# Gantry robot crane for steel plate

**Who needs it, and why**
- Plate shops load cutting machines and stack plate on raised stations. A driver and a slinger do this now, slowly and close to the load.
- The product is a floor-standing gantry robot that does it unattended.
- About 20 a year, each built to order for one customer's hall.

**The job**
- Payload 3,000 kg of flat steel plate, gripped from above; lift 3 m.
- The largest plate measures 4 x 2.6 m and weighs 3 t. Smaller plates are lighter in proportion.
- Plate tops lie 2.5 to 4.5 m above the floor.
- The plate's centre must reach a field 5 m across and 4.5 m along, and a lane 2.5 m wide and 7.5 m long through its middle.
- Loaded speeds: at least 0.6 m/s along, 0.9 m/s across, 0.2 m/s up and down.
- Set down within 5 mm in plan, with no wait for swinging.
- 15 cycles an hour, 4,000 hours a year, ten years.

**The site**
- Fenced area 11 x 14 m, for all that stands or moves; headroom 12 m.
- Nothing may hang from the building. Stations and trucks need the floor between the supports.
- Machine mass up to 30 t.
- The floor and its fixings may be 10 mm out in any direction.
- Indoors, with grinding dust and scale; IP54.
- Supply: 400 V three-phase, 37 kW of motors at most; air at 6 bar.

**Safety**
- Neither a power cut nor one failed brake or gear may drop the load.
- Each gripping point holds at least three times its load.
- Stop functions to EN ISO 13849-1, performance level d.

**Cost**
- Middle of the market: uptime and safety come before the lowest price.

The designer's answer:

**Loads to design for**

Mast and gripper come to 2,320 kg, so (3,000 + 2,320) x 9.81 = 52.2 kN hangs on the lift. With a carriage of about 1.3 t and a bridge of 3.9 t, 6.6 t moves across and 10.5 t along. I take 0.5 m/s² on every axis.

**Keeping the floor free**

1. *Fixed runways, moving bridge.* A portal on floor rails needs less steel overhead, but its legs would sweep through the stations. Four columns therefore stand at 7,500 x 9,400 and carry two runways. Bracing would also block the floor. Without it, the 5.3 kN that accelerates the bridge sways the driven runway's two columns (500 square, wall 12) by about 1.2 mm, which I accept.

2. *The gripper passes under the runways.* At the top of the lift it reaches 5,740 and the runway's underside is at 5,950, which leaves 210. The plate field can so use most of the span. Near the columns the safety controller keeps the mast within 1,400 of the middle. A 4 m plate then clears the column faces by 3,500 - 1,400 - 2,000 = 100, and the gussets under the column heads by about 50 at the top of the lift. A plate gripped off centre eats into that, so the permitted offset, and a check for it, are still to be settled. The safety controller also slows the carriage before that edge: from full speed it needs 1 m to stop. While the mast is farther out, it slows the bridge too, so that it stops before it comes near the columns: that takes 0.67² / (2 x 0.5) = 0.45 m.

**Stopping the swing**

3. *A rigid mast, not a rope hoist.* On 4 m of rope the load would swing 4,000 x 0.5 / 9.81 = 204 mm. A mast of 400 x 300 x 12 with 1.5 kN at 4.3 m below its lower guide bends about 1 mm. The price is headroom.

**Holding plate from above**

4. *Magnets, not suction cups.* A 160 mm cup at 60 kPa holds 1.2 kN, so ten hold 12 kN against the plate's 29.4 kN. Ten electro-permanent magnets hold 12 kN each and need no power to keep hold.

5. *Sharing the load.* Each stem hangs on an elastomer spring of 155 N/mm, and a ball swivel lays the magnet flat. I estimate 3.4 kN on the worst head, a margin of 3.5. The rating is 300 kg for each covered head, enforced from magnet flux and lift torque.

**Carrying a load that hangs beside the bridge**

6. *Box beam.* The payload hangs 916 behind the bridge's centre, so the beam is twisted as well as bent. A closed box of 500 x 500 x 16 suits both; the payload bends it 1.0 mm. Diaphragms every 425 carry the rail's load from the top wall to the webs.

7. *Uneven blocks.* Each saddle has three size 65 roller blocks, at -500, 10 and 350 from the bridge's centre, two of them toward the load. With the carriage at its left end, 78 kN acts about 550 behind the centre, which puts 77 kN on the rear block. Its life is 100 x (275/77)^(10/3) = 7,000 km.

**Three rack drives**

8. *Racks and pinions.* They cover 8 m and 3 m alike and keep the motors on the moving parts.

| Axis | Needed | Motor, ratio, pinion | Rated force | Speed |
|---|---|---|---|---|
| Bridge | 5.3 kN plus friction | 24 N m, 16:1, radius 40 | 9.0 kN | 0.67 m/s at 2,560 rpm |
| Carriage | 3.3 kN plus friction | 24 N m, 10:1, radius 40 | 5.6 kN | 1.0 m/s at 2,390 rpm |
| Lift | 54.8 kN | 105 N m, 70:1, radius 84 | 77 kN | 0.25 m/s at 1,990 rpm |

At 77 kN the lift pinion carries 6,470 N m; its reducer is rated 7,000.

9. *One bridge drive, on the right.* A second would need another rack and synchronising. With the carriage far left, 4 kN acts 7.4 m from the rack. The two saddles take that 30 kN m as about 18 kN of side force on each outer block.

**Two ways to hold the load**

10. The lift motor's brake holds 140 x 70 / 0.084 = 117 kN. If the gearing fails, a catcher on the carriage grips a rod of 56 on the mast and holds 134 kN. Air releases it, so lost air sets it. A sensor that counts the rack's teeth watches the mast itself.

**Stopping at the ends**

11. Bridge and carriage have the same buffers, 125 x 160, good for 1.95 kJ each. With the mast far left, 7.95 t bears on one side of the bridge: 7,950 x 0.67² / 2 = 1.78 kJ. Buffers of 125 x 125 take 1.5 kJ, which would do only while the mast keeps to the lane: at its edge, 6.5 t brings 6,500 x 0.67² / 2 = 1.46 kJ. The longer ones still leave 8.2 m of lane. The 0.17 kJ in hand rests on estimated masses, so the moving parts must be weighed before release. A carriage pair takes 3.9 kJ against 3.3. These sums omit the motors' rotors. As drawn, 24 kg and 130 across, the bridge's holds up to 24 x 0.065² / 4 x 268² = 1.8 kJ at full speed and the carriage's 1.6 kJ, more than either axis has in hand. Larger buffers or a slower approach must follow, once the motor's maker has given the inertia.

**Straight tracks on welded beams**

12. Our saw takes 6 m and our mill takes none of the weldments. Each beam is two tubes butt-welded over a diaphragm. Rails and racks lie on tapped seats, on 5 mm of steel-filled epoxy moulded against a master bar after welding.

13. Runway bolts of 20 pass holes of 50, which gives 15 each way; threaded sleeves give 15 in height.

**Cables and grease**

14. Three energy chains of bend radius 400 lead to bridge, carriage and mast. The thickest cable is 22, so it bends at 18 times its diameter. Two pumps grease all fourteen blocks and the three pinions, since dust calls for frequent greasing and they all sit more than 6 m up.

**Making, at 20 a year**

- Columns, beams, mast and gripper bars: S355 hollow section, sawn and welded. No tooling pays at this volume.
- Plates: S355, laser-cut, the thick ones plasma-cut. Holes that must line up are finished after welding.
- Racks: C45, milled with straight teeth, induction-hardened. Pinions: 16MnCr5, hobbed, case-hardened, ground.
- Trays and chain brackets: S235, laser-cut and folded.
- Stems: stainless bar, turned. Bushes: phosphor bronze.
- Bought: motors, reducers, rails, blocks, chains, magnets, swivels, buffers, catcher, sensors.

**Assembly and service**

1. Plumb the columns on their levelling screws, anchor and grout them.
2. Lift on the finished runways, level, align and bolt them.
3. Slide on the blocks and fit the buffers and saddles.
4. Lift the bridge, about 3.2 t, by two eye bolts; bolt it to the dowelled saddles.
5. Screw on the carriage, then the mast. Fit catcher and rod.
6. Bring the drives into mesh; jack screws set the backlash.
7. Bolt the gripper under the mast; fit services and chains.

A drive comes off by its slot screws, the lift's only with the mast propped, and a head by four M8 screws.

**Check against the brief**

- Payload 3,000 kg: met by drive, brake and catcher ratings; to be proved by a load test. It needs a plate that covers all ten heads, and 4 x 2.6 m does: they span 3,360 x 2,340.
- Smaller plates: missed for some. A plate of 2 x 2.6 m weighs up to 1,500 kg, but centred it covers only four heads, good for 1,200 kg. A plate of 4 x 2.3 m, up to 2,650 kg, also covers only four. The gripper is not to be released without more heads and controller channels, laid out to hold every plate down to a smallest size agreed with the buyer. Their weight adds to the 2,320 kg, so the sums for drives, catcher, blocks and buffers must be redone with it. The model doesn't have this change yet: it still has ten heads.
- Lift 3 m: met, 3,000 between end sensors.
- Plate tops 2.5 to 4.5 m: met, 2.15 to 5.15 m. It cannot serve the floor or waist-high tables.
- Field and lane: met, 5.8 x 5.1 m, and 2.8 x 8.2 m.
- Speeds: met, 0.67, 1.0 and 0.25 m/s.
- 15 cycles an hour: met; four full lift strokes and two runs of 7.5 m take about 75 s of the 240.
- 5 mm in plan: to be tested. A runway may also sag about 5 mm at mid-span. Its slope to either side tilts the mast, and the beam's twist adds to that; the shift in plan has to be worked out first, and corrected in the control.
- Ten years: to be tested. 600,000 cycles are 4,500 km loaded along the runways, against 7,000 km for the worst block under steady load. The empty returns and the side forces when accelerating use up part of that margin. Suppliers' ratings and gear life are open too, and the fatigue of the welds, above all the butt welds at mid-span, needs a calculation.
- Fenced area: met for the machine, 9.9 x 12.1 m swept with a 4 m plate. The cabinet isn't in the model yet; its size and place must be fixed to show that it fits too.
- Headroom: met, 10.9 m.
- Free floor, nothing on the building: met.
- Mass: under 30 t by estimate; to be weighed.
- Floor 10 mm out: met, 15 each way at the runways; the anchors are set through the placed base plates.
- 400 V, 37 kW: met, 22 + 7.5 + 7.5. Air at 6 bar: not shown; the catcher's release is rated at the full 6, so its supplier must say how much it can lose in hoses and valves.
- IP54: to be tested on the complete machine.
- No dropped load: provided for; the catcher's reaction is to be tested.
- Threefold grip: 3.5 by estimate; to be tested on scaled plate.
- Performance level d: two-channel sensors and valve; to be validated.
- Cost: not costed.

design.py (build123d, millimetres) builds the pieces and their assembly, and ends with product, the parts list, where each made piece names the folder of its shop programs. Its other words: bodies: what moves as one, the first standing still; joins: how the copies of a body hold; joints: a tree, each at 0 in the pose drawn; stops: copies that meet at the end of a range; couples: gears, screws, belts and cables; springs: their two ends; cables: drawn only; order: each copy with the way it comes from, and how far; show: about six seconds of the product at work; stands: false if it is held, hung or bolted down; mounted: what a wall, door or bench holds; carries: the load of its use; yearly: how many are made in a year; spec: the ratings, loads, sizes and flows of such a product; drives: what moves each axis; tools: tool points with their payload. Part 1 of 5:

FILE: design.py
"""Gantry robot crane, 3 t, 3 m lift: four columns, two runways, a bridge, a carriage, a mast and a magnet gripper."""
import math
from collections import namedtuple
from functools import cache

from build123d import *


# ---------------------------------------------------------------- sizes
PAYLOAD, HOIST_TARE = 3000, 2320  # kg; the tare is mast and gripper
SPAN, BAY = 7500, 9400  # column centres, across and along the runways
SIDES = (-1, 1)


def grid(xs, ys, at=(0, 0)):
    return [(at[0] + x, at[1] + y) for x in xs for y in ys]


def both(*sizes):
    return sorted(side * size for size in sizes for side in SIDES)


def row(pitch, count):
    return [(i - (count - 1) / 2) * pitch for i in range(count)]


GRIND = 0.5  # what grinding both faces takes off a plate or flat
CLEAR = {4: 4.5, 6: 6.6, 8: 9, 10: 11, 12: 13.5, 16: 17.5, 20: 22, 36: 39}  # ISO 273, medium
PITCH = {4: 0.7, 6: 1, 8: 1.25, 10: 1.5, 12: 1.75, 16: 2, 20: 2.5, 24: 3, 30: 3.5, 36: 4}  # ISO 261
CAP_HEAD = {4: (7, 3), 6: (10, 5), 8: (13, 6), 10: (16, 8), 12: (18, 10), 16: (24, 14), 20: (30, 17)}  # ISO 4762: head, key
HEX_HEAD = {12: (18, 7.5), 16: (24, 10), 20: (30, 12.5), 24: (36, 15), 36: (55, 22.5)}  # ISO 4017: flats, height
COUNTERBORE = {10: (18, 11), 12: (20, 13), 16: (26, 17)}  # DIN 974
NUT_H = {12: 10.8, 16: 14.8, 20: 18, 24: 21.5, 36: 31}  # ISO 4032
WASHER_D, WASHER_T = 30, 3  # ISO 7089, M16
VENT_D = 10  # lets closed hollows breathe
EARTH_AF, EARTH_H, EARTH_THREAD = 19, 22, 12  # an M8 earth terminal on each link
# Welds have no bevels or beads, and anchors and grout end at the floor

# Columns
COLUMN, COLUMN_WALL, TUBE_R = 500, 12, 24
BASE, BASE_T, PLATE_R = 1300, 40, 20
GROUT_D = 150
ANCHOR_D, ANCHOR_HOLE, ANCHOR_H = 30, 36, 85
ANCHORS = grid(both(560), both(240, 560)) + grid(both(240), both(560))
BASE_JACKS, BASE_JACK_L = grid(both(420), both(420)), 100  # set the column plumb before it is grouted
GUSSET_T, SNIPE = 50, 20
FOOT_GUSSET = [(SNIPE, 0), (345, 0), (345, 220), (50, 800), (0, 800), (0, SNIPE)]
HEAD_GUSSET = [(SNIPE, 0), (285, 0), (285, 30), (25, 690), (0, 690), (0, SNIPE)]
CAP, CAP_T, CAP_Z = 1100, 50, 5810
CAP_TOP, COLUMN_L = CAP_Z + CAP_T, CAP_Z - BASE_T
JACK_BAR, JACK_BAR_WALL, JACK_BAR_R = 100, 12, 18
JACK_BAR_X, JACKS, JACK_L = (CAP - JACK_BAR) / 2, both(280), 160
PAD_W, PAD_L, PAD_T, LEVEL_GAP = 860, 1000, 50, 40
JACK_Z = LEVEL_GAP + PAD_T / 2
SLEEVES = grid(both(350), both(140, 420))
SLEEVE_D, SLEEVE_PITCH, SLEEVE_L, SLEEVE_AF, SLEEVE_HEAD = 36, 2, 85, 50, 15
SLEEVE_RELIEF, SLEEVE_CHAMFER = (33, 5), 1.5
# The runway bolts pass wide holes in the cap plate, between plate washers: a runway is set by 15 each way, across, along and in height
FLOAT_HOLE, PLATE_WASHER, PLATE_WASHER_T = 50, 90, 20
DUCT_D, DUCTS, GROMMET_BORE = 50, row(70, 4), 44  # cable holes
RISER_Y = 150  # behind the column's middle: within reach of the hatch, and plumb over the outlets at the foot
SOCKET_Z, SOCKET_BOX, SOCKETS, SOCKET_SCREWS = 1300, (340, 400, 120), row(100, 3), grid(both(140), both(220))
STOP_BUTTON_Z, STOP_BUTTON, STOP_BUTTON_SCREWS = 1680, (68, 68, 53), [(-20, -27), (20, 27)]

# Runway and bridge beams: two tubes each, butt-welded over a diaphragm
BEAM, BEAM_WALL = 500, 16
RUNWAY_L, END_CAP_T = 10400, 20
RUNWAY_TUBE_L = RUNWAY_L / 2 - END_CAP_T
RUNWAY_Z = CAP_TOP + LEVEL_GAP + PAD_T
RUNWAY_TOP = RUNWAY_Z + BEAM
# Diaphragms bear against the top wall and carry the rail's load to the webs; a boom torch welds them one by one, from a tube's middle outward
DIAPHRAGM_PITCH, DIAPHRAGM_PLAY, DIAPHRAGM_T, DIAPHRAGM_WINDOW, WINDOW_R = 425, 3, 10, 300, 50
DIAPHRAGM = BEAM - 2 * (BEAM_WALL + DIAPHRAGM_PLAY)
DUCT_Y, DUCT_Z = 1970, RUNWAY_Z + 200  # where the cables leave the right runway
RUNWAY_EARTH, LINER_D, LINER_L = (DUCT_Y + 220, DUCT_Z), 48, RUNWAY_Z + BEAM_WALL - CAP_Z + 10
RISER_SLOT = (320, 100)  # in cap plate and pad
HATCH, HATCH_COVER, HATCH_T, HATCH_SCREWS = 300, 380, 3, grid(both(170), both(170))  # a hand hole over the column's ducts

# Profile rails and their roller blocks, to the sizes of ISO 12090
Guide = namedtuple("Guide", "w h pitch screw screw_l sink_d sink height block_w block_l steel_l along across gap")
GUIDE_65 = Guide(63, 53, 75, 16, 55, 26, 22, 90, 170, 295, 223, 110, 142, 12)
GUIDE_45 = Guide(45, 38, 52.5, 12, 45, 20, 17, 60, 120, 188, 140, 80, 100, 9)
RACEWAY, GUIDE_PLAY, BLOCK_THREAD, NIPPLE, NIPPLE_DROP = 7, 0.05, 26, (8, 12), 11
BLOCK_PIN, BLOCK_PIN_L = 12, 55  # two pins take the side force of each size 65 block that lies flat
RUNWAY_RAIL_HOLES, BRIDGE_RAIL_HOLES, MAST_RAIL_HOLES = 45, 32, 43  # in one length
RUNWAY_SEAT_HOLES, BRIDGE_SEAT_HOLES = 68, 48  # two seats, butt-welded, lie under three rails, so that no joints meet
RUNWAY_RAIL_L, BRIDGE_RAIL_L = RUNWAY_RAIL_HOLES * GUIDE_65.pitch, BRIDGE_RAIL_HOLES * GUIDE_65.pitch
RUNWAY_SEAT_L, BRIDGE_SEAT_L = RUNWAY_SEAT_HOLES * GUIDE_65.pitch, BRIDGE_SEAT_HOLES * GUIDE_65.pitch
RUNWAY_RAIL_Y = RUNWAY_SEAT_L - 1.5 * RUNWAY_RAIL_L  # the rails end with the seats at the rear
MAST_RAIL_L, MAST_SEAT_TAIL = MAST_RAIL_HOLES * GUIDE_45.pitch, 585  # the mast's seats run on below the rails
SEAT_T, SEAT_W, SEAT_OFFSET, SHOULDER_W, SHOULDER_H, MAST_SEAT_W = 25, 100, 10, 12, 10, 80
# No weldment fits the mill. Each is straightened to 3; then the faces for its rails and racks are moulded
# in steel-filled epoxy, against a ground master bar that a laser sets to 0.02, and those for its blocks and drives in place
BED_T, CHOCK_T = 5, 3
RAIL_BASE = SEAT_T + BED_T
GUIDE_H, MAST_GUIDE_H = (RAIL_BASE + guide.height + CHOCK_T for guide in (GUIDE_65, GUIDE_45))

Gearing = namedtuple("Gearing", "module teeth rack_teeth face height screw screw_l screws hole_in pin pin_l pinion_w shaft key_w key_h key_l key_deep washer washer_t end_screw end_screw_l")
TRAVEL = Gearing(4, 20, 90, 40, 40, 10, 55, 6, 15, 8, 60, 44, 40, 12, 8, 40, 5, 55, 6, 16, 35)  # keys DIN 6885 B
HOIST = Gearing(6, 28, 63, 80, 80, 16, 90, 8, 30, 16, 100, 85, 85, 22, 14, 80, 9, 110, 10, 20, 45)  # keys DIN 6885 B
PRESSURE_ANGLE, BACKLASH, ROOT_R = 20, 0.2, 0.2  # the root radius in modules
LEAD_IN, SHAFT_PLAY, SHAFT_SHORT, KEY_ROOM, KEYWAY_R = 1, 0.02, 2, 0.3, 0.5
RACKS_A_SEAT, LIFT_RACK_SEAT_T, RACK_PIN_IN = 3, 35, 20
# A felt wheel greases each pinion, and through it the rack; its holder leans away from the rack
FELT_TEETH, FELT_LEAN, FELT_INSET, FELT_AXLE, FELT_COLLAR = 20, 10, 2, 12, 24
FELT_HOLDER, FELT_SCREWS = (110, 30, 10), grid([78, 98], [0])


def rack_length(gear):
    return gear.rack_teeth * gear.module * math.pi


def pitch_radius(gear):
    return gear.teeth * gear.module / 2


def rack_hole_line(gear):
    """From the pitch line back to the screws."""
    return gear.height - gear.module - gear.hole_in


def rack_screws(gear, sections=1):
    return row(rack_length(gear) / gear.screws, gear.screws * sections)


def rack_pins(gear, sections=1):
    length = rack_length(gear)
    return [middle + x for middle in row(length, sections) for x in both(length / 2 - length / gear.screws)]


# Drives
MOTOR, MOTOR_FLANGE, MOTOR_FLANGE_T, MOTOR_NOTCH = 256, 270, 25, 90
MOTOR_SPIGOT, MOTOR_SPIGOT_H, MOTOR_SCREWS = 250, 5, grid(both(106), both(106))  # IEC FF300
MOTOR_SHAFT, MOTOR_SHAFT_L, MOTOR_KEY = 42, 80, (12, 3)
TRAVEL_MOTOR_L, LIFT_MOTOR_L, ENCODER_COVER, ENCODER_H = 470, 620, 210, 80
PLUG_X, PLUG_Y, PLUG_DROP, PLUG_D = 165, 45, 210, (46, 28)  # power and encoder plugs; the drop is from the motor's top
ROTOR_D, BRAKE_D, JOURNAL_D, RUNNING_PLAY = 130, 160, 50, 0.05
REDUCER, REDUCER_H, ADAPTER_H, ADAPTER_THREAD = 250, 290, 100, 30
REDUCER_SPIGOT, REDUCER_SCREWS, REDUCER_THREAD, CARRIER_D, HUB_D = 160, grid(both(76), both(76)), 22, 180, 80
ANGLE_FLANGE, ANGLE_FLANGE_T, ANGLE_BODY, ANGLE_BOX, ANGLE_SPIGOT = 330, 25, 250, 220, 200
ANGLE_REACH, ANGLE_RISE, ANGLE_JOURNAL = 330, 170, 110  # flange to motor axis, output axis to motor flange
ANGLE_SCREWS = grid(both(55), both(134)) + grid(both(134), both(55))
SUN_D, SUN_L, TAIL_D = 30, 50, 60  # inside the reducers
HUB_SLIT, HUB_SCREW, HUB_ACCESS = 2, (-29, -10, -25), 16  # the clamping hub of a reducer
TRAVEL_RATIO, CROSS_RATIO, LIFT_RATIO = 16, 10, 70
DRIVE_PLATE_L, DRIVE_PLATE_W, DRIVE_PLATE_T = 380, 240, 25 - GRIND
DRIVE_SLOTS, SLOT_L, SLOT_W = grid(both(160), both(80)), 28, 18
JACK_LUG, JACK_LUG_AT, JACK_LUG_Z, SET_SCREW_L = (60, 30, 40), 145, 14, 60  # sets the backlash

# Stops and sensors
# Buffers work in pairs and give three quarters of their length. They take the loaded bridge (2.4 kJ) and carriage (3.3 kJ) at full speed
Buffer = namedtuple("Buffer", "d length joules")
BUFFER_SIZES = {"Runway": Buffer(125, 160, 1950), "Carriage": Buffer(125, 160, 1950), "Mast": Buffer(100, 80, 630)}
BUFFER_STUD, STOP_OFFSET = 28, 160  # the offset is from a beam's middle
LUG_W, LUG_H, LUG_T, LUG_RIBS = 125, 240, 30, both(45)
MAST_LUG_HALF = [(85, 0), (85, 80), (145, 80), (145, 210)]  # its head stands out over the rails
LUG_STUDS, MAST_LUG_STUDS = [(0, 175)], grid(both(80), [150])
STOP_RIB, RIB_T = [(10, 0), (70, 0), (70, 15), (15, 190), (0, 190), (0, 10)], 20
STRIKER, STRIKER_T = 150, 20
DOG = (170, 20, 70)  # long enough to hold its sensor through the overtravel and the buffer's stroke
SENSOR_D, SENSOR_PITCH, SENSOR_GAP, SENSOR_OUT = 18, 1, 5, 35
OVERTRAVEL = 30  # a dog trips the end sensor so far before the buffer
BRIDGE_SLOW, CARRIAGE_SLOW, LIFT_SLOW = 510, 1100, 100  # and one the slow-down sensor: the way to stop at 0.5 m/s2 and a delay
CLEAR_BAY, CLEAR_LANE = (-350, 4800), both(1400)  # outside this stretch of the bridge's range the mast keeps to the lane between the columns
IO_BOX, IO_SCREWS, IO_PORTS, IO_PORT_H = (170, 60, 35), both(76), grid(row(26, 5), both(15)), 10

# Bridge
BRIDGE_Y, BRIDGE_RANGE = -3350, (-515, 7765)
SADDLE_W, SADDLE_T, SADDLE_REAR, LEFT_SADDLE_FRONT, RIGHT_SADDLE_FRONT = 500, 30, 500, -900, -1050
SADDLE_Z = RUNWAY_TOP + GUIDE_H
SADDLE_TOP = SADDLE_Z + SADDLE_T
SADDLE_BLOCKS = (-500, 10, 350)  # two of the three stand toward the overhung load
FOOT_IN, FOOT_OUT, FOOT_FRONT, FOOT_REAR, FOOT_T = -210, 160, -650, 480, 20
FOOT_BOLTS = grid([-160], [-590, -330, 375, 440]) + grid([120], [-590, -200, 110, 440])
FOOT_PINS, FOOT_IO, FOOT_EARTH, DOWEL_D = [(120, -430), (120, 270)], (-90, -450), (-25, -411), 16
BRIDGE_Z = SADDLE_TOP + FOOT_T
BRIDGE_TOP, BRIDGE_FRONT, BRIDGE_REAR = BRIDGE_Z + BEAM, BRIDGE_Y - BEAM / 2, BRIDGE_Y + BEAM / 2
BRIDGE_TUBE_L, END_PLATE_T = 3760, 30
END_PLATE = [(FOOT_FRONT, 0), (FOOT_REAR, 0), (FOOT_REAR, 220), (310, BEAM), (-360, BEAM), (FOOT_FRONT, 170)]
CABLE_WINDOW, CABLE_WINDOW_Z, EDGING_T = (260, 80), 140, 3
EYE_M, EYE_THREAD, EYE_D, EYE_BORE, EYE_COLLAR, EYE_H = 30, 45, 108, 60, (65, 22), 109  # DIN 580: 2300 kg each at 45 degrees, for a bridge of 3.2 t
EYE_Y, EYE_BOSS, EYE_BOSS_H, EYE_TAP = {-1: -280, 1: 270}, 80, 90, 55
END_COVER, END_COVER_X, END_COVER_SCREWS = (150, 400, 10), 3615, grid([0], both(165))  # over an inspection hole in the front wall
SIGHT_HOLE = (2250, 75)  # one in each half of the rear wall
TRAVEL_PINION = (-100, -850)  # from the right rail and the bridge's middle
TRAVEL_RACKS, CROSS_RACKS, LIFT_RACKS = 9, 6, 3
RUNWAY_SENSORS = [(105, -980), (140, -930), (175, -980), (210, -930)]  # front end, rear end, slow-down, clear bay
BRIDGE_RAIL_X, TOP_RAIL_Y, REAR_RAIL_Z = -40, BRIDGE_REAR - 100, BRIDGE_Z + 110
CROSS_PINION_Y = BRIDGE_Y - 20
BRIDGE_PUMP_AT, SADDLE_GREASE_HOLE, SADDLE_GREASE_SLOT = (-100, 290), (-190, -245), (110, 40)  # the pump hangs outside the left end plate

# Energy chains and their trays
LINK, CHAIN_R, CHAIN_W, CHAIN_H, BAND_T, BEND_LINKS = 125, 400, 225, 100, 12.5, 10
CROSSBAR, CROSSBAR_T, END_BAR_T, CHAIN_SCREWS = 84, 8, 14, grid(both(25), both(60))
RUNWAY_LINKS, LIFT_LINKS, CHAIN_GAP = (48, 4), (31, 3), 0.5  # straight links in the long and in the short run
BRIDGE_LINKS = (37, 9)  # the last six lie under the hood and let the carriage reach its left stop
TRAY_L, TRAY_W, TRAY_T, TRAY_WALL, TRAY_LIP = 1730, 290, 3, 90, 50
TRAY_LINE = [(-TRAY_T / 2, TRAY_WALL), (-TRAY_T / 2, TRAY_T / 2), (TRAY_T / 2 - TRAY_W, TRAY_T / 2), (TRAY_T / 2 - TRAY_W, TRAY_LIP)]
TRAY_SCREWS, TRAY_SCREW_Z, CHAIN_OUT, CHAIN_FIX = row(TRAY_L / 4, 4), 65, 150, TRAY_L / 2 - 200
RUNWAY_TRAYS, BRIDGE_TRAYS = row(TRAY_L, 6), row(TRAY_L, 4)
RUNWAY_TRAY_Z, BRIDGE_TRAY_Z = RUNWAY_Z + 60, BRIDGE_Z + 26
RUNWAY_BEND_Y = RUNWAY_TRAYS[3] + CHAIN_FIX - (RUNWAY_LINKS[0] - 0.5) * LINK
BRIDGE_BEND_X = BRIDGE_TRAYS[3] + CHAIN_FIX - (BRIDGE_LINKS[0] - 0.5) * LINK
CHAIN_LOOP = 2 * CHAIN_R + CHAIN_H
BRACKET_T, BRACKET_FOOT, BRACKET_OUT, BRACKET_SCREW_IN = 5, 85, 10, 50
SADDLE_BRACKET_L, SADDLE_BRACKET_SCREWS = 120, grid(both(35), [BRACKET_SCREW_IN])
SADDLE_BRACKET_Y = RUNWAY_BEND_Y + (RUNWAY_LINKS[1] - 0.5) * LINK
SADDLE_ROOF = RUNWAY_TRAY_Z + TRAY_T + CHAIN_LOOP - SADDLE_TOP + BRACKET_T / 2
SADDLE_BRACKET_LINE = [(BRACKET_FOOT, BRACKET_T / 2), (-BRACKET_OUT, BRACKET_T / 2), (-BRACKET_OUT, SADDLE_ROOF), (-250, SADDLE_ROOF)]

# Carriage; x is measured from the mast's middle
MAST_X, CARRIAGE_RANGE = -1150, (-1900, 3975)  # mast and chain clear the runways with the buffers fully squeezed
DECK_LEFT, DECK_RIGHT, DECK_T, DECK_Z = -420, 560, 30, BRIDGE_TOP + GUIDE_H
DECK_TOP = DECK_Z + DECK_T
DECK_BLOCKS, DECK_EARTH = both(260), (440, BRIDGE_Y + 130)  # the blocks of both rails
BACK_T, BACK_FRONT, BACK_Z0, BACK_Z1 = 40, BRIDGE_REAR + GUIDE_H, 6320, 7620
BACK_REAR = BACK_FRONT + BACK_T
BACK_HALF = [(320, BACK_Z0), (320, 6610), (580, 6750), (580, DECK_TOP + 20), (380, DECK_TOP + 20), (380, 7540), (300, BACK_Z1)]
DECK_GUSSET, DECK_GUSSET_X = [(SNIPE, 0), (250, 0), (250, 25), (25, 300), (0, 300), (0, SNIPE)], 350
DECK_SENSORS = [(-340, BRIDGE_Y - 135), (200, BRIDGE_Y - 205), (250, BRIDGE_Y - 170), (-290, BRIDGE_Y - 100)]  # left end, right end, slow-down, clear lane
DECK_IOS = [(-300, BRIDGE_Y), (190, BACK_FRONT - 55)]
VALVE_Y, VALVE, VALVE_SCREWS = BACK_FRONT - 105, (120, 50, 60), both(50)
HOOD_X0, HOOD_HEEL, HOOD_X1, HOOD_W, HOOD_LIP, HOOD_KNEE, HOOD_CHEEK = 330, 545, 985, 285, 110, 40, 60
HOOD_SCREWS = grid([370, 520], [BRACKET_SCREW_IN])
HOOD_ROOF = BRIDGE_TRAY_Z + TRAY_T + CHAIN_LOOP - DECK_TOP + BRACKET_T / 2
HOOD_LINE = [(BRACKET_FOOT, BRACKET_T / 2), (-BRACKET_OUT, BRACKET_T / 2), (-BRACKET_OUT, HOOD_ROOF), (-HOOD_W, HOOD_ROOF), (-HOOD_W, HOOD_ROOF - HOOD_LIP)]
HOOD_CHAIN_X = BRIDGE_BEND_X + (BRIDGE_LINKS[1] - 0.5) * LINK - MAST_X
RECEIVER_AT, RECEIVER_D, RECEIVER_L, RECEIVER_OUT, RECEIVER_SCREWS = (-500, 6980), 150, 340, 90, both(200)
PUMP_AT, PUMP, PUMP_DROP, PUMP_SCREWS, FOOT_PLATE_T = (-270, 7450), (110, 100, 110), 85, both(150), 6
GREASE_HOLE, DECK_GREASE_HOLE, BACK_GREASE_HOLE = 70, (-150, BACK_FRONT - 75), (-75, PUMP_AT[1] - PUMP_DROP)

# Mast
MAST_W, MAST_D, MAST_WALL, MAST_Z0, MAST_L, MAST_CAP_T = 400, 300, 12, 3000, 5280, 20
LIFT_RANGE = (-470, 2590)  # 3 m between the end sensors
MAST_FRONT = BACK_REAR + MAST_GUIDE_H
MAST_Y, MAST_REAR = MAST_FRONT + MAST_D / 2, MAST_FRONT + MAST_D
MAST_RAILS, MAST_RAIL_Z, MAST_BLOCKS = both(140), 5910, (BACK_Z0 + 100, BACK_Z1 - 100)
LIFT_SENSORS = grid([-40, 40, 0], [7440])  # lower end, upper end, slow-down
LIFT_Y, LIFT_Z, LIFT_RACK_Z = MAST_Y - 50, 7000, 6050
LIFT_RACK_X = MAST_W / 2 + LIFT_RACK_SEAT_T + BED_T
LIFT_BRACKET_X, LIFT_BRACKET_T, LIFT_BRACKET_L, LIFT_BRACKET_H = 335, 30, 370, 540
LIFT_PLATE_L, LIFT_PLATE_W, LIFT_SLOTS, LIFT_JACK_L = 350, 340, grid(both(145), both(145)), 90  # slides to set the backlash
LIFT_RIB = [(SNIPE, 0), (210, 0), (210, 25), (25, 330), (0, 330), (0, SNIPE)]
LIFT_RIBS = (-(LIFT_PLATE_L + RIB_T) / 2, 200)  # the plate stands on the lower rib, which is welded from below
LIFT_FACE_X = LIFT_BRACKET_X + LIFT_BRACKET_T
CHAIN_PLATE_X0, CHAIN_PLATE_X1, CHAIN_PLATE_Z, CHAIN_PLATE_H, CHAIN_PLATE_T = 40, 545, 3740, 390, 10
LIFT_CHAIN_X, LIFT_BEND_Y, LIFT_BEND_Z = 435, MAST_REAR + CHAIN_PLATE_T + CHAIN_H / 2 - CHAIN_R, 7780
LIFT_CHAIN_FRONT = LIFT_BEND_Y - CHAIN_LOOP / 2
LIFT_CHAIN_END, LIFT_CHAIN_FOOT = (LIFT_BEND_Z - (links - 0.5) * LINK for links in LIFT_LINKS)
ANGLE_BRACKET_L, ANGLE_BRACKET_SCREWS = 200, grid(both(60), [-BRACKET_SCREW_IN])
ANGLE_BRACKET_LINE = [(-BRACKET_FOOT, BRACKET_T / 2), (-BRACKET_T / 2, BRACKET_T / 2), (-BRACKET_T / 2, 320)]
FLANGE, FLANGE_T, FLANGE_BOLTS, FLANGE_PINS = 500, 30, grid(both(70, 210), both(205)), [(-140, -205), (140, 205)]

# A safety catcher on the carriage grips a rod that hangs the mast from its foot; its wedges tighten under the load
ROD_D, ROD_X, ROD_Y, ROD_STUD, ROD_HOLE = 56, -285, MAST_FRONT + 215, 70, 60
ROD_Z0, ROD_Z1, ROD_GUIDE_Z = 3750, 8140, 8085
ROD_LUG_T, ROD_LUG_RIM, ROD_LUG_FRONT, ROD_PLATE_REAR, ROD_RIBS = 30, 40, 190, 60, both(42)
ROD_RIB = [(SNIPE, 0), (115, 0), (115, 25), (25, 300), (0, 300), (0, SNIPE)]
CATCHER_D, CATCHER_H, CATCHER_PCD, CATCHER_THREAD, CATCHER_PORTS, CATCHER_BOSS = 140, 262, 115, 25, (190, 225), 10  # ports: air, switch
CATCHER_SCREWS = [tuple(Vector(0, CATCHER_PCD / 2).rotate(Axis.Z, angle))[:2] for angle in range(0, 360, 60)]
SHELF_W, SHELF_T, SHELF_HOLE, SHELF_RIBS = 150, 50, 75, both(55)
SHELF_RIB = [(SNIPE, 0), (260, 0), (260, 25), (25, 480), (0, 480), (0, SNIPE)]  # reaches from the deck down to the rear rail's blocks
SPEED_SENSOR, TOOTH_GAP = (pitch_radius(HOIST), 240), 2  # in the lift bracket: counts the rack's teeth, and so watches the mast itself

# Gripper; x and y are measured from its middle
GRIP_OFFSET, HUB_W, HUB_FRONT, HUB_REAR, HUB_T, HUB_EARTH = 260, 560, -580, 440, 30, (0, 30)
GRIP_Y, GRIP_TOP = MAST_Y + GRIP_OFFSET, MAST_Z0 - FLANGE_T - HUB_T
BAR_W, BAR_H, BAR_WALL, BAR_R = 120, 80, 8, 12
GRID_X, GRID_Y, HUB_BARS = both(620, 1740), row(820, 4), both(200)
LONG_BAR_L, INNER_BAR_L = 2 * GRID_X[3] + BAR_W, 2 * GRID_X[3] - BAR_W
SIDE_BAR_L, SHORT_BAR_L = 2 * GRID_Y[3] - BAR_W, 2 * GRID_Y[2] - BAR_W
CORNER, CORNER_LAND, CORNER_T, PLUG_T, PLUG_IN = 180, 15, 20, 6, 25
HEAD_ROW, HEAD_OUT = row(1360, 3), 140  # a stem stands so far from its bar's middle
HOLDER = [(-55, -45), (135, -45), (135, 30), (55, 110), (55, 190), (-55, 190)]
HOLDER_T, HOLDER_SCREWS, HOLDER_SENSOR = 20, grid(both(32), [115, 165]), (105, -10)
BUSH_D, BUSH_PRESS, BUSH_LEAD, BUSH_BELOW, BUSH_FLANGE, BUSH_FLANGE_T = 45, 0.05, 44.5, 60, 55, 10
STEM_D, STEM_PLAY, STEM_BODY, STEM_TOP, STEM_THREAD, STEM_RELIEF, TOMMY_D = 25, 0.1, 32, 167, 25, 5, 8
HEAD_STROKE, HEAD_DROP = 40, 290
BUSH_TOP = HOLDER_T + BUSH_FLANGE_T
KEY_PIN, KEY_PIN_L, KEY_PIN_Z, STEM_SLOT_W, STEM_SLOT_DEEP = 6, 12, -15, 6.2, 3  # a pin in the bush keeps the stem from turning
SWIVEL_D, SWIVEL_L, SWIVEL_BALL, SWIVEL_PIVOT, SWIVEL_TILT = 46, 70, 30, 48, 5  # lets the magnet lie flat on the plate
STEM_DROP = HEAD_DROP - SWIVEL_L
SPRING_D, SPRING_WIRE, SPRING_COILS, SPRING_FREE, SPRING_L = 44, 4, 14, 190, STEM_DROP - BUSH_BELOW
# Each head hangs on an elastomer spring, so that all ten share 3 t with 3.4 kN at most
# A head is rated 300 kg: the lift drive weighs each load, and lifts no more than that for each magnet whose flux shows it covered
CUSHION_D, CUSHION_BORE, CUSHION_L, THRUST_D, THRUST_T = 50, 17, 100, 60, 6  # ISO 10069
STEM_NUT_Z = BUSH_TOP + CUSHION_L + 2 * THRUST_T
MAGNET_D, MAGNET_RIM, MAGNET_NECK, MAGNET_H, MAGNET_LEAD = 160, 35, 60, 65, 62  # magnets, since cups of this size cannot hold 3 t
CONTROLLER, CONTROLLER_X, CONTROLLER_SCREWS, CONTROLLER_Y = (580, 170, 210), 920, both(310), 40
CONTROLLER_PORTS, CONTROLLER_PORT_Y = row(36, 15), 60

BOTTOM = (Align.CENTER, Align.CENTER, Align.MIN)
TOP = (Align.CENTER, Align.CENTER, Align.MAX)


# ---------------------------------------------------------------- features
def drill(points, d, z, depth=None):
    """Holes down from height z, in the piece being built."""
    with Locations(*[(x, y, z) for x, y in points]):
        Hole(d / 2, depth)


def counterbore(points, screw, z):
    with Locations(*[(x, y, z) for x, y in points]):
        CounterBoreHole(CLEAR[screw] / 2, COUNTERBORE[screw][0] / 2, COUNTERBORE[screw][1])


def pierce(points, way, d, depth):
    """Holes from points on a face, along way."""
    with Locations(*[Plane(point, z_dir=way) for point in points]):
        Cylinder(d / 2, depth, align=BOTTOM, mode=Mode.SUBTRACT)


def outline(corners, radius=0, plane=Plane.XY):
    with BuildSketch(plane) as sketch:
        Polygon(*corners, align=None)
        if radius:
            fillet(sketch.vertices(), radius)
    return sketch.sketch


def panel(x0, x1, y0, y1, radius=PLATE_R):
    return outline([(x0, y0), (x1, y0), (x1, y1), (x0, y1)], radius)


def square(size, radius=PLATE_R):
    return panel(-size / 2, size / 2, -size / 2, size / 2, radius)


def profile(points):
    """Half a section through the z axis, from (radius, z) points."""
    return outline(points, plane=Plane.XZ)


def box_section(w, h, wall, radius, plane):
    """Rectangular hollow section, EN 10210."""
    with BuildSketch(plane) as sketch:
        RectangleRounded(w, h, radius)
        RectangleRounded(w - 2 * wall, h - 2 * wall, radius - wall, mode=Mode.SUBTRACT)
    return sketch.sketch


def folded_section(line, thickness):
    """Sheet along its middle line, bent at an inside radius of one thickness."""
    with BuildSketch(Plane.YZ) as sketch:
        with BuildLine():
            FilletPolyline(*line, radius=1.5 * thickness)
        trace(line_width=thickness)
    return sketch.sketch


def hexagon(flats, z=0):
    with BuildSketch(Plane.XY.offset(z)) as sketch:
        RegularPolygon(flats / 2, 6, major_radius=False)
    return sketch.sketch


def octagon(size, corner, z):
    with BuildSketch(Plane.XY.offset(z)) as sketch:
        Rectangle(size, size)
        chamfer(sketch.vertices(), corner)
    return sketch.sketch


def plate(corners, thickness):
    with BuildPart() as part:
        extrude(outline(corners), thickness)
    return part.part


def slot(centre, size, rotation=0):
    with BuildSketch() as sketch:
        with Locations(centre):
            SlotOverall(*size, rotation=rotation)
    return sketch.sketch


def block_screws(guide, at, lengthwise):
    """The four screws of a guide block whose rail runs along x (lengthwise) or along y."""
    along, across = both(guide.along / 2), both(guide.across / 2)
    return grid(along, across, at) if lengthwise else grid(across, along, at)


def block_pins(at, lengthwise):
    across = both(GUIDE_65.across / 2)
    return grid([0], across, at) if lengthwise else grid(across, [0], at)


# ---------------------------------------------------------------- columns
@cache
def make_base_plate():
    with BuildPart() as base:
        extrude(square(BASE), BASE_T)
        drill([(0, 0)], GROUT_D, BASE_T)
        drill(ANCHORS, ANCHOR_HOLE, BASE_T)
        drill(BASE_JACKS, 24, BASE_T)
    return base.part


@cache
def make_column():
    with BuildPart() as column:
        extrude(box_section(COLUMN, COLUMN, COLUMN_WALL, TUBE_R, Plane.XY), COLUMN_L)
    return column.part


CABLE_COLUMN_DUCTS = [(x, COLUMN / 2, SOCKET_Z - BASE_T) for x in DUCTS]
CABLE_COLUMN_M8 = [(x, COLUMN / 2, SOCKET_Z + z - BASE_T) for x, z in SOCKET_SCREWS]
CABLE_COLUMN_M4 = [(-x, COLUMN / 2, STOP_BUTTON_Z + z - BASE_T) for x, z in STOP_BUTTON_SCREWS]


@cache
def make_cable_column():
    with BuildPart() as column:
        add(make_column())
        for points, d in ((CABLE_COLUMN_DUCTS, DUCT_D), (CABLE_COLUMN_M8, 8), (CABLE_COLUMN_M4, 4)):
            pierce(points, (0, -1, 0), d, COLUMN_WALL)
    return column.part


@cache
def make_foot_gusset():
    return plate(FOOT_GUSSET, GUSSET_T)


@cache
def make_head_gusset():
    return plate(HEAD_GUSSET, GUSSET_T)


@cache
def make_cap_plate():
    with BuildPart() as cap:
        extrude(square(CAP, 5), CAP_T)
        extrude(slot((0, RISER_Y), RISER_SLOT), CAP_T, mode=Mode.SUBTRACT)
        drill(SLEEVES, FLOAT_HOLE, CAP_T)
    return cap.part


@cache
def make_plate_washer():
    with BuildPart() as washer:
        extrude(square(PLATE_WASHER, 5), PLATE_WASHER_T)
        drill([(0, 0)], CLEAR[20], PLATE_WASHER_T)
    return washer.part


JACK_HOLES = grid(JACKS, [JACK_Z - JACK_BAR / 2])


@cache
def make_jack_bar():
    with BuildPart() as bar:
        extrude(box_section(JACK_BAR, JACK_BAR, JACK_BAR_WALL, JACK_BAR_R, Plane.YZ), CAP / 2, both=True)
        drill(JACK_HOLES, 20, JACK_BAR / 2)
    return bar.part


@cache
def make_levelling_sleeve():
    relief_d, relief_w = SLEEVE_RELIEF
    r, neck = SLEEVE_D / 2, SLEEVE_L - relief_w
    with BuildPart() as sleeve:
        revolve(profile([(0, 0), (r - SLEEVE_CHAMFER, 0), (r, SLEEVE_CHAMFER), (r, neck), (relief_d / 2, neck), (relief_d / 2, SLEEVE_L), (0, SLEEVE_L)]))
        extrude(hexagon(SLEEVE_AF, SLEEVE_L), SLEEVE_HEAD)
        drill([(0, 0)], CLEAR[20], SLEEVE_L + SLEEVE_HEAD)
    return sleeve.part


# ---------------------------------------------------------------- beams; a tube lies along x, with its tray on the -y side
def tray_holes(trays, middle, length, z):
    """The tray screws that fall on one tube of a beam; z is the tray's height above the beam's underside."""
    spots = [tray + screw - middle for tray in trays for screw in TRAY_SCREWS]
    return [(x, -BEAM / 2, z + TRAY_SCREW_Z - BEAM / 2) for x in spots if abs(x) < length / 2]


BEAM_VENT = [(0, 0, -BEAM / 2)]
RUNWAY_TRAY_HOLES = {end: tray_holes(RUNWAY_TRAYS, end * RUNWAY_TUBE_L / 2, RUNWAY_TUBE_L, RUNWAY_TRAY_Z - RUNWAY_Z) for end in SIDES}
BRIDGE_TRAY_HOLES = {end: tray_holes(BRIDGE_TRAYS, end * BRIDGE_TUBE_L / 2, BRIDGE_TUBE_L, BRIDGE_TRAY_Z - BRIDGE_Z) for end in SIDES}
RUNWAY_SIDE_DUCTS = [(DUCT_Y + x - RUNWAY_TUBE_L / 2, -BEAM / 2, DUCT_Z - RUNWAY_Z - BEAM / 2) for x in DUCTS]
RUNWAY_EARTH_HOLE = [(RUNWAY_EARTH[0] - RUNWAY_TUBE_L / 2, -BEAM / 2, RUNWAY_EARTH[1] - RUNWAY_Z - BEAM / 2)]
RUNWAY_FLOOR_DUCTS = [((BAY - RUNWAY_TUBE_L) / 2 + RISER_Y, y, -BEAM / 2) for y in DUCTS]


def bridge_tube_holes(end):
    cover, sight = (end * (x - BRIDGE_TUBE_L / 2) for x in (END_COVER_X, SIGHT_HOLE[0]))
    return {"side_screws": BRIDGE_TRAY_HOLES[end], "side_ducts": [(cover, -BEAM / 2, 0)], "cover_screws": [(cover + x, -BEAM / 2, z) for x, z in END_COVER_SCREWS],
            "sight_holes": [(sight, BEAM / 2, SIGHT_HOLE[1])]}


def beam_tube(length, side_screws=(), side_ducts=(), floor_ducts=(), cover_screws=(), sight_holes=()):
    with BuildPart() as tube:
        extrude(box_section(BEAM, BEAM, BEAM_WALL, TUBE_R, Plane.YZ), length / 2, both=True)
        for points, way, d in ((BEAM_VENT, (0, 0, 1), VENT_D), (side_screws, (0, 1, 0), 8), (side_ducts, (0, 1, 0), DUCT_D), (floor_ducts, (0, 0, 1), DUCT_D),
                               (cover_screws, (0, 1, 0), 16), (sight_holes, (0, -1, 0), DUCT_D)):
            if points:
                pierce(points, way, d, BEAM_WALL)
    return tube.part


@cache
def make_left_runway_tube():
    return beam_tube(RUNWAY_TUBE_L)


@cache
def make_front_runway_tube():
    return beam_tube(RUNWAY_TUBE_L, RUNWAY_TRAY_HOLES[-1])


@cache
def make_rear_runway_tube():
    return beam_tube(RUNWAY_TUBE_L, RUNWAY_TRAY_HOLES[1] + RUNWAY_EARTH_HOLE, RUNWAY_SIDE_DUCTS, RUNWAY_FLOOR_DUCTS)


@cache
def make_left_bridge_tube():
    return beam_tube(BRIDGE_TUBE_L, **bridge_tube_holes(-1))


@cache
def make_right_bridge_tube():
    return beam_tube(BRIDGE_TUBE_L, **bridge_tube_holes(1))


@cache
def make_diaphragm():
    with BuildPart() as diaphragm:
        extrude(octagon(DIAPHRAGM, SNIPE, 0), DIAPHRAGM_T)
        extrude(square(DIAPHRAGM_WINDOW, WINDOW_R), DIAPHRAGM_T, mode=Mode.SUBTRACT)
    return diaphragm.part


@cache
def make_runway_end_cap():
    with BuildPart() as cap:
        extrude(square(BEAM, TUBE_R), END_CAP_T)
    return cap.part


@cache
def make_hatch_end_cap():
    with BuildPart() as cap:
        add(make_runway_end_cap())
        extrude(square(HATCH, WINDOW_R), END_CAP_T, mode=Mode.SUBTRACT)
        drill(HATCH_SCREWS, 8, END_CAP_T)
    return cap.part


@cache
def make_hatch_cover():
    with BuildPart() as cover:
        extrude(square(HATCH_COVER), HATCH_T)
        drill(HATCH_SCREWS, CLEAR[8], HATCH_T)
    return cover.part


@cache
def make_runway_pad():
    with BuildPart() as pad:
        extrude(panel(-PAD_W / 2, PAD_W / 2, -PAD_L / 2, PAD_L / 2), PAD_T)
        extrude(slot((0, RISER_Y), RISER_SLOT), PAD_T, mode=Mode.SUBTRACT)
        drill(SLEEVES, SLEEVE_D, PAD_T)
    return pad.part


def seat(length, width, thickness, *holes, offset=0):
    """A flat along x, with holes of (diameter, places) on the line y = 0."""
    with BuildPart() as flat:
        with Locations((0, offset)):
            Box(length, width, thickness, align=BOTTOM)
        for d, places in holes:
            drill(grid(places, [0]), d, thickness)
    return flat.part


@cache
def make_runway_rail_seat():
    return seat(RUNWAY_SEAT_L, SEAT_W, SEAT_T, (GUIDE_65.screw, row(GUIDE_65.pitch, RUNWAY_SEAT_HOLES)), offset=SEAT_OFFSET)


@cache
def make_bridge_rail_seat():
    return seat(BRIDGE_SEAT_L, SEAT_W, SEAT_T, (GUIDE_65.screw, row(GUIDE_65.pitch, BRIDGE_SEAT_HOLES)), offset=SEAT_OFFSET)


MAST_SEAT_L, MAST_SEAT_HOLES = 2 * MAST_RAIL_L + MAST_SEAT_TAIL, [x + MAST_SEAT_TAIL / 2 for x in row(GUIDE_45.pitch, 2 * MAST_RAIL_HOLES)]


@cache
def make_mast_rail_seat():
    return seat(MAST_SEAT_L, MAST_SEAT_W, SEAT_T, (GUIDE_45.screw, MAST_SEAT_HOLES))


def rack_seat(gear, thickness):
    return seat(RACKS_A_SEAT * rack_length(gear), 2 * gear.hole_in, thickness, (gear.screw, rack_screws(gear, RACKS_A_SEAT)), (gear.pin, rack_pins(gear, RACKS_A_SEAT)))


@cache
def make_travel_rack_seat():
    return rack_seat(TRAVEL, SEAT_T)


@cache
def make_lift_rack_seat():
    return rack_seat(HOIST, LIFT_RACK_SEAT_T)


@cache
def make_runway_shoulder():
    return seat(RUNWAY_SEAT_L, SHOULDER_W, SHOULDER_H)


@cache
def make_bridge_shoulder():
    return seat(BRIDGE_SEAT_L, SHOULDER_W, SHOULDER_H)


@cache
def make_mast_shoulder():
    return seat(2 * MAST_RAIL_L, SHOULDER_W, SHOULDER_H)


@cache
def make_stop_lug():
    with BuildPart() as lug:
        extrude(panel(-LUG_W / 2, LUG_W / 2, 0, LUG_H, 0), LUG_T)
        fillet(lug.edges().filter_by(Axis.Z).group_by(Axis.Y)[-1], PLATE_R)
        drill(LUG_STUDS, 16, LUG_T)
    return lug.part


@cache
def make_mast_stop_lug():
    with BuildPart() as lug:
        extrude(outline(MAST_LUG_HALF + handed(MAST_LUG_HALF[::-1], -1)), LUG_T)
        fillet(lug.edges().filter_by(Axis.Z).sort_by(Axis.Y)[2:], PLATE_R)
        drill(MAST_LUG_STUDS, 16, LUG_T)
    return lug.part


@cache
def make_strike_plate():
    with BuildPart() as striker:
        extrude(square(STRIKER), STRIKER_T)
    return striker.part


@cache
def make_stop_rib():
    return plate(STOP_RIB, RIB_T)


@cache
def make_sensor_dog():
    with BuildPart() as dog:
        Box(*DOG, align=BOTTOM)
    return dog.part


# ---------------------------------------------------------------- faces moulded in epoxy
@cache
def make_rail_bed(guide, holes):
    """Under one rail, with a lip between the rail and the shoulder."""
    edge = guide.w / 2
    section = [(-edge, 0), (edge + BED_T, 0), (edge + BED_T, SHOULDER_H), (edge, SHOULDER_H), (edge, BED_T), (-edge, BED_T)]
    with BuildPart() as bed:
        extrude(outline(section, plane=Plane.YZ), holes * guide.pitch / 2, both=True)
        drill(grid(row(guide.pitch, holes), [0]), CLEAR[guide.screw], BED_T)
    return bed.part


@cache
def make_rack_bed(gear):
    return seat(RACKS_A_SEAT * rack_length(gear), 2 * gear.hole_in, BED_T, (CLEAR[gear.screw], rack_screws(gear, RACKS_A_SEAT)), (gear.pin, rack_pins(gear, RACKS_A_SEAT)))


def chock(length, width, *holes):
    with BuildPart() as part:
        Box(length, width, CHOCK_T, align=BOTTOM)
        for d, places in holes:
            drill(places, d, CHOCK_T)
    return part.part


@cache
def make_block_chock(guide):
    pins = [(BLOCK_PIN, block_pins((0, 0), True))] if guide is GUIDE_65 else []
    return chock(guide.steel_l, guide.block_w, (CLEAR[guide.screw], block_screws(guide, (0, 0), True)), *pins)


@cache
def make_drive_chock():
    return chock(DRIVE_PLATE_L, DRIVE_PLATE_W, (NOSE_HOLE, [(0, 0)]), (CLEAR[16], DRIVE_SLOTS))


@cache
def make_lift_drive_chock():
    return chock(LIFT_PLATE_W, LIFT_PLATE_W, (LIFT_NOSE_HOLE, [(0, 0)]), (CLEAR[16], LIFT_SLOTS))


# ---------------------------------------------------------------- gearing
def rack(gear):
    """Along x, teeth toward +y, pitch line on y = 0; both ends lie in the middle of a gap."""
    m, slope, length = gear.module, math.tan(math.radians(PRESSURE_ANGLE)), rack_length(gear)
    mouth, floor = m * (math.pi / 4 + slope), m * (math.pi / 4 - 1.25 * slope)
    with BuildSketch() as gap:
        Polygon((-floor, -1.25 * m), (floor, -1.25 * m), (mouth, m), (-mouth, m), align=None)
        fillet(gap.vertices().group_by(Axis.Y)[0], ROOT_R * m)
    with BuildPart() as bar:
        with BuildSketch():
            with Locations((0, m)):
                Rectangle(length, gear.height, align=(Align.CENTER, Align.MAX))
            with GridLocations(m * math.pi, 0, gear.rack_teeth + 1, 1):
                add(gap.sketch, mode=Mode.SUBTRACT)
        extrude(amount=gear.face)
        counterbore(grid(rack_screws(gear), [-rack_hole_line(gear)]), gear.screw, gear.face)
        drill(grid(rack_pins(gear), [-rack_hole_line(gear)]), gear.pin, gear.face)
    return bar.part


@cache
def make_travel_rack():
    return rack(TRAVEL)


@cache
def make_lift_rack():
    return rack(HOIST)


def flank(gear):
    """Root fillet and involute of the gap on the x axis, as the hob generates them."""
    m, r, alpha = gear.module, pitch_radius(gear), math.radians(PRESSURE_ANGLE)
    half, nose = m * math.pi / 4 + BACKLASH / 2, ROOT_R * m
    deep = 1.25 * m - nose

    def cut(side, depth, normal):
        ahead = depth / math.tan(normal)
        return Vector(r - depth, ahead).rotate(Axis.Z, -math.degrees((ahead - side) / r))

    corner = half - deep * math.tan(alpha) - nose / math.cos(alpha)
    root = [cut(corner + nose * math.cos(a), deep + nose * math.sin(a), a) for a in (math.radians(a) for a in (90, 65, 45, 33, 25, PRESSURE_ANGLE))]
    low = deep + nose * math.sin(alpha)
    high = math.sin(alpha) * (r * math.sin(alpha) - math.sqrt((r + m) ** 2 - (r * math.cos(alpha)) ** 2))
    depths = [low + (high - low) * share for share in (0, 0.3, 0.45, 0.6, 0.75, 0.9, 1)]
    return root, [cut(half - depth * math.tan(alpha), depth, alpha) for depth in depths]


def keyway_reach(gear):
    return gear.shaft / 2 + gear.key_h - gear.key_deep + KEY_ROOM


def toothed_disc(gear, bore):
    """A tooth stands on the x axis."""
    root, involute = flank(gear)
    step, r = 360 / gear.teeth, pitch_radius(gear)
    mirrored = lambda points: [Vector(p.X, -p.Y) for p in points]
    with BuildLine() as tooth:
        for side in (root, involute, mirrored(root), mirrored(involute)):
            Spline(*side)
        ThreePointArc(mirrored(root)[0], (r - 1.25 * gear.module, 0), root[0])
        ThreePointArc(involute[-1], Vector(r + gear.module, 0).rotate(Axis.Z, step / 2), mirrored(involute)[-1].rotate(Axis.Z, step))
    with BuildSketch() as disc:
        with BuildLine():
            add([edge.rotate(Axis.Z, (k + 0.5) * step) for k in range(gear.teeth) for edge in tooth.edges()])
        make_face()
        Circle(bore / 2, mode=Mode.SUBTRACT)
    return disc.sketch


def pinion(gear):
    """Its two keyways lie under teeth."""
    with BuildPart() as wheel:
        extrude(toothed_disc(gear, gear.shaft), gear.pinion_w)
        chamfer([e for e in wheel.edges().filter_by(GeomType.CIRCLE) if math.isclose(e.radius, gear.shaft / 2)], LEAD_IN)
        with BuildSketch():
            RectangleRounded(2 * keyway_reach(gear), gear.key_w, KEYWAY_R)
        extrude(amount=gear.pinion_w, mode=Mode.SUBTRACT)
    return wheel.part


@cache
def make_travel_pinion():
    return pinion(TRAVEL)


@cache
def make_lift_pinion():
    return pinion(HOIST)


def end_washer(gear):
    with BuildPart() as washer:
        Cylinder(gear.washer / 2, gear.washer_t, align=BOTTOM)
        chamfer(washer.edges().sort_by(Axis.Z)[0], LEAD_IN)
        drill([(0, 0)], CLEAR[gear.end_screw], gear.washer_t)
    return washer.part


@cache
def make_travel_washer():
    return end_washer(TRAVEL)


@cache
def make_lift_washer():
    return end_washer(HOIST)


def slotted_plate(length, width, spigot, slots):
    """Centres a reducer, and slides along y toward the rack."""
    with BuildPart() as part:
        extrude(panel(-length / 2, length / 2, -width / 2, width / 2), DRIVE_PLATE_T)
        drill([(0, 0)], spigot, DRIVE_PLATE_T)
        with BuildSketch():
            with Locations(*slots):
                SlotOverall(SLOT_L, SLOT_W, rotation=90)
        extrude(amount=DRIVE_PLATE_T, mode=Mode.SUBTRACT)
    return part.part


@cache
def make_drive_plate():
    """Drawn underside up: the reducer's screws are sunk from this side."""
    with BuildPart() as drive_plate:
        add(slotted_plate(DRIVE_PLATE_L, DRIVE_PLATE_W, REDUCER_SPIGOT, DRIVE_SLOTS))
        counterbore(REDUCER_SCREWS, 12, DRIVE_PLATE_T)
    return drive_plate.part


@cache
def make_lift_drive_plate():
    with BuildPart() as drive_plate:
        add(slotted_plate(LIFT_PLATE_L, LIFT_PLATE_W, ANGLE_SPIGOT, LIFT_SLOTS))
        drill(ANGLE_SCREWS, 16, DRIVE_PLATE_T)
    return drive_plate.part


@cache
def make_jack_lug():
    with BuildPart() as lug:
        Box(*JACK_LUG, align=BOTTOM)
        pierce([(0, -JACK_LUG[1] / 2, JACK_LUG_Z)], (0, 1, 0), 12, JACK_LUG[1])
    return lug.part


# ---------------------------------------------------------------- bridge
NOSE_HOLE, LIFT_NOSE_HOLE = (spigot + 14 for spigot in (REDUCER_SPIGOT, ANGLE_SPIGOT))  # room to shift a drive
SADDLE_BLOCK_SCREWS = [p for y in SADDLE_BLOCKS for p in block_screws(GUIDE_65, (0, y), False)]
SADDLE_BLOCK_PINS = [p for y in SADDLE_BLOCKS for p in block_pins((0, y), False)]
SADDLE_DRIVE_SCREWS = [(TRAVEL_PINION[0] + y, TRAVEL_PINION[1] + x) for x, y in DRIVE_SLOTS]

SADDLE_CHAIN_SCREWS = [(BEAM / 2 - y, SADDLE_BRACKET_Y - BRIDGE_Y + x) for x, y in SADDLE_BRACKET_SCREWS]
FOOT_IO_SCREWS, END_PLATE_PUMP_SCREWS = grid([0], IO_SCREWS, FOOT_IO), grid([0], PUMP_SCREWS, BRIDGE_PUMP_AT)


def felt_place(gear):
    """Of the felt wheel's holder, from the pinion's axis, with +y toward the rack."""
    return Rot(0, 0, -FELT_LEAN) * Pos((gear.teeth + FELT_TEETH) * gear.module / 2)


def felt_screws(gear):
    return [tuple((felt_place(gear) * Pos(x, y)).position)[:2] for x, y in FELT_SCREWS]


SADDLE_FELT_SCREWS = [(TRAVEL_PINION[0] - y, TRAVEL_PINION[1] + x) for x, y in felt_screws(TRAVEL)]


def handed(points, side):
    return [(side * x, y) for x, y in points]


def saddle(side, front):
    with BuildPart() as part:
        extrude(panel(-SADDLE_W / 2, SADDLE_W / 2, front, SADDLE_REAR), SADDLE_T)
        drill(SADDLE_BLOCK_SCREWS, CLEAR[GUIDE_65.screw], SADDLE_T)
        drill(SADDLE_BLOCK_PINS, BLOCK_PIN, SADDLE_T)
        drill(handed(FOOT_BOLTS, side), 20, SADDLE_T)
        drill(handed(FOOT_PINS, side), DOWEL_D, SADDLE_T)
    return part.part


@cache
def make_left_saddle():
    with BuildPart() as part:
        add(saddle(-1, LEFT_SADDLE_FRONT))
        extrude(slot(SADDLE_GREASE_HOLE, SADDLE_GREASE_SLOT, 90), SADDLE_T, mode=Mode.SUBTRACT)
    return part.part


@cache
def make_right_saddle():
    with BuildPart() as part:
        add(saddle(1, RIGHT_SADDLE_FRONT))
        drill([TRAVEL_PINION], NOSE_HOLE, SADDLE_T)
        drill(SADDLE_DRIVE_SCREWS, 16, SADDLE_T)
        drill(SADDLE_CHAIN_SCREWS, 10, SADDLE_T)
        drill(SADDLE_FELT_SCREWS, 8, SADDLE_T)
        drill(RUNWAY_SENSORS, SENSOR_D, SADDLE_T)
    return part.part


@cache
def make_bridge_foot():
    """The left one is the right one turned over."""
    with BuildPart() as foot:
        extrude(panel(FOOT_IN, FOOT_OUT, FOOT_FRONT, FOOT_REAR), FOOT_T)
        drill(FOOT_BOLTS, CLEAR[20], FOOT_T)
        drill(SADDLE_BLOCK_SCREWS, COUNTERBORE[GUIDE_65.screw][0], FOOT_T)  # room for the heads of the blocks' screws
        drill(FOOT_PINS, DOWEL_D, FOOT_T)
        drill(FOOT_IO_SCREWS, 6, FOOT_T)
        drill([FOOT_EARTH], 8, FOOT_T)
    return foot.part


@cache
def make_left_end_plate():
    with BuildPart() as part:
        extrude(outline(END_PLATE), END_PLATE_T)
        drill(END_PLATE_PUMP_SCREWS, 8, END_PLATE_T)
    return part.part


@cache
def make_right_end_plate():
    with BuildPart() as part:
        extrude(outline(END_PLATE), END_PLATE_T)
        extrude(slot((-BEAM / 2 - CHAIN_OUT, CABLE_WINDOW_Z), CABLE_WINDOW), END_PLATE_T, mode=Mode.SUBTRACT)
    return part.part


@cache
def make_eye_boss():
    with BuildPart() as boss:
        Box(EYE_BOSS, EYE_BOSS, EYE_BOSS_H, align=TOP)
        drill([(0, 0)], EYE_M - PITCH[EYE_M], 0)
        drill([(0, 0)], EYE_M, 0, EYE_TAP)
    return boss.part


@cache
def make_end_cover():
    width, height, thickness = END_COVER
    with BuildPart() as cover:
        extrude(panel(-width / 2, width / 2, -height / 2, height / 2, 5), thickness)
        drill(END_COVER_SCREWS, CLEAR[16], thickness)
    return cover.part


# ---------------------------------------------------------------- trays and chain brackets
@cache
def make_chain_tray():
    with BuildPart() as tray:
        extrude(folded_section(TRAY_LINE, TRAY_T), TRAY_L / 2, both=True)
        pierce([(x, 0, TRAY_SCREW_Z) for x in TRAY_SCREWS], (0, -1, 0), CLEAR[8], TRAY_T)
        drill([(CHAIN_FIX + x, y - CHAIN_OUT) for x, y in CHAIN_SCREWS], CLEAR[8], TRAY_T)
    return tray.part


@cache
def make_saddle_bracket():
    with BuildPart() as bracket:
        extrude(folded_section(SADDLE_BRACKET_LINE, BRACKET_T), SADDLE_BRACKET_L / 2, both=True)
        drill(SADDLE_BRACKET_SCREWS, CLEAR[10], BRACKET_T)
        drill([(x, y - CHAIN_OUT) for x, y in CHAIN_SCREWS], CLEAR[8], SADDLE_ROOF)
    return bracket.part


@cache
def make_chain_hood():
    """Carries the moving end of the bridge chain and guides its last links."""
    with BuildPart() as hood:
        extrude(folded_section(HOOD_LINE, BRACKET_T).moved(Pos(HOOD_X0)), HOOD_X1 - HOOD_X0, dir=(1, 0, 0))
        cheek = [(HOOD_HEEL, 0), (HOOD_X1, 0), (HOOD_X1, HOOD_ROOF - HOOD_CHEEK), (HOOD_HEEL, HOOD_KNEE)]
        extrude(outline(cheek, plane=Plane.XZ), BRACKET_FOOT, both=True, mode=Mode.SUBTRACT)
        drill(HOOD_SCREWS, CLEAR[10], BRACKET_T)
        drill([(HOOD_CHAIN_X + x, y - CHAIN_OUT) for x, y in CHAIN_SCREWS], CLEAR[8], HOOD_ROOF)
    return hood.part


ANGLE_BRACKET_CHAIN = [(x, LIFT_CHAIN_FOOT - DECK_TOP + z) for z, x in CHAIN_SCREWS]


@cache
def make_lift_chain_bracket():
    with BuildPart() as bracket:
        extrude(folded_section(ANGLE_BRACKET_LINE, BRACKET_T), ANGLE_BRACKET_L / 2, both=True)
        drill(ANGLE_BRACKET_SCREWS, CLEAR[10], BRACKET_T)
        pierce([(x, 0, z) for x, z in ANGLE_BRACKET_CHAIN], (0, -1, 0), CLEAR[8], BRACKET_T)
    return bracket.part


# ---------------------------------------------------------------- carriage
def on_deck(points):
    """The deck's own y runs from the bridge's middle."""
    return [(x, y - BRIDGE_Y) for x, y in points]


def on_back(points):
    """The back plate's own y runs up from its lower edge."""
    return [(x, z - BACK_Z0) for x, z in points]


DECK_BLOCK_SCREWS = [p for x in DECK_BLOCKS for p in block_screws(GUIDE_65, (x, TOP_RAIL_Y), True)]
DECK_BLOCK_PINS = [p for x in DECK_BLOCKS for p in block_pins((x, TOP_RAIL_Y), True)]
DECK_DRIVE_SCREWS = [(x, CROSS_PINION_Y + y) for x, y in DRIVE_SLOTS]
DECK_HOOD_SCREWS = [(x, BRIDGE_FRONT + y) for x, y in HOOD_SCREWS]
DECK_ANGLE_SCREWS = [(LIFT_CHAIN_X + x, LIFT_CHAIN_FRONT + y) for x, y in ANGLE_BRACKET_SCREWS]
DECK_IO_SCREWS, DECK_VALVE_SCREWS = [p for box in DECK_IOS for p in grid(IO_SCREWS, [0], box)], grid(VALVE_SCREWS, [VALVE_Y])
DECK_FELT_SCREWS = [(x, CROSS_PINION_Y + y) for x, y in felt_screws(TRAVEL)]
REAR_BLOCK_SCREWS = [p for x in DECK_BLOCKS for p in block_screws(GUIDE_65, (x, REAR_RAIL_Z), True)]
MAST_BLOCK_SCREWS = [p for spot in grid(MAST_RAILS, MAST_BLOCKS) for p in block_screws(GUIDE_45, spot, False)]
LIFT_BRACKET_SCREWS, LIFT_FELT_SCREWS = ([(y, -x) for x, y in points] for points in (LIFT_SLOTS, felt_screws(HOIST)))
WING_SCREWS = grid([0], RECEIVER_SCREWS, RECEIVER_AT) + grid([0], PUMP_SCREWS, PUMP_AT)
LIFT_JACK = [(LIFT_FACE_X + CHOCK_T + DRIVE_PLATE_T / 2, LIFT_Z)]
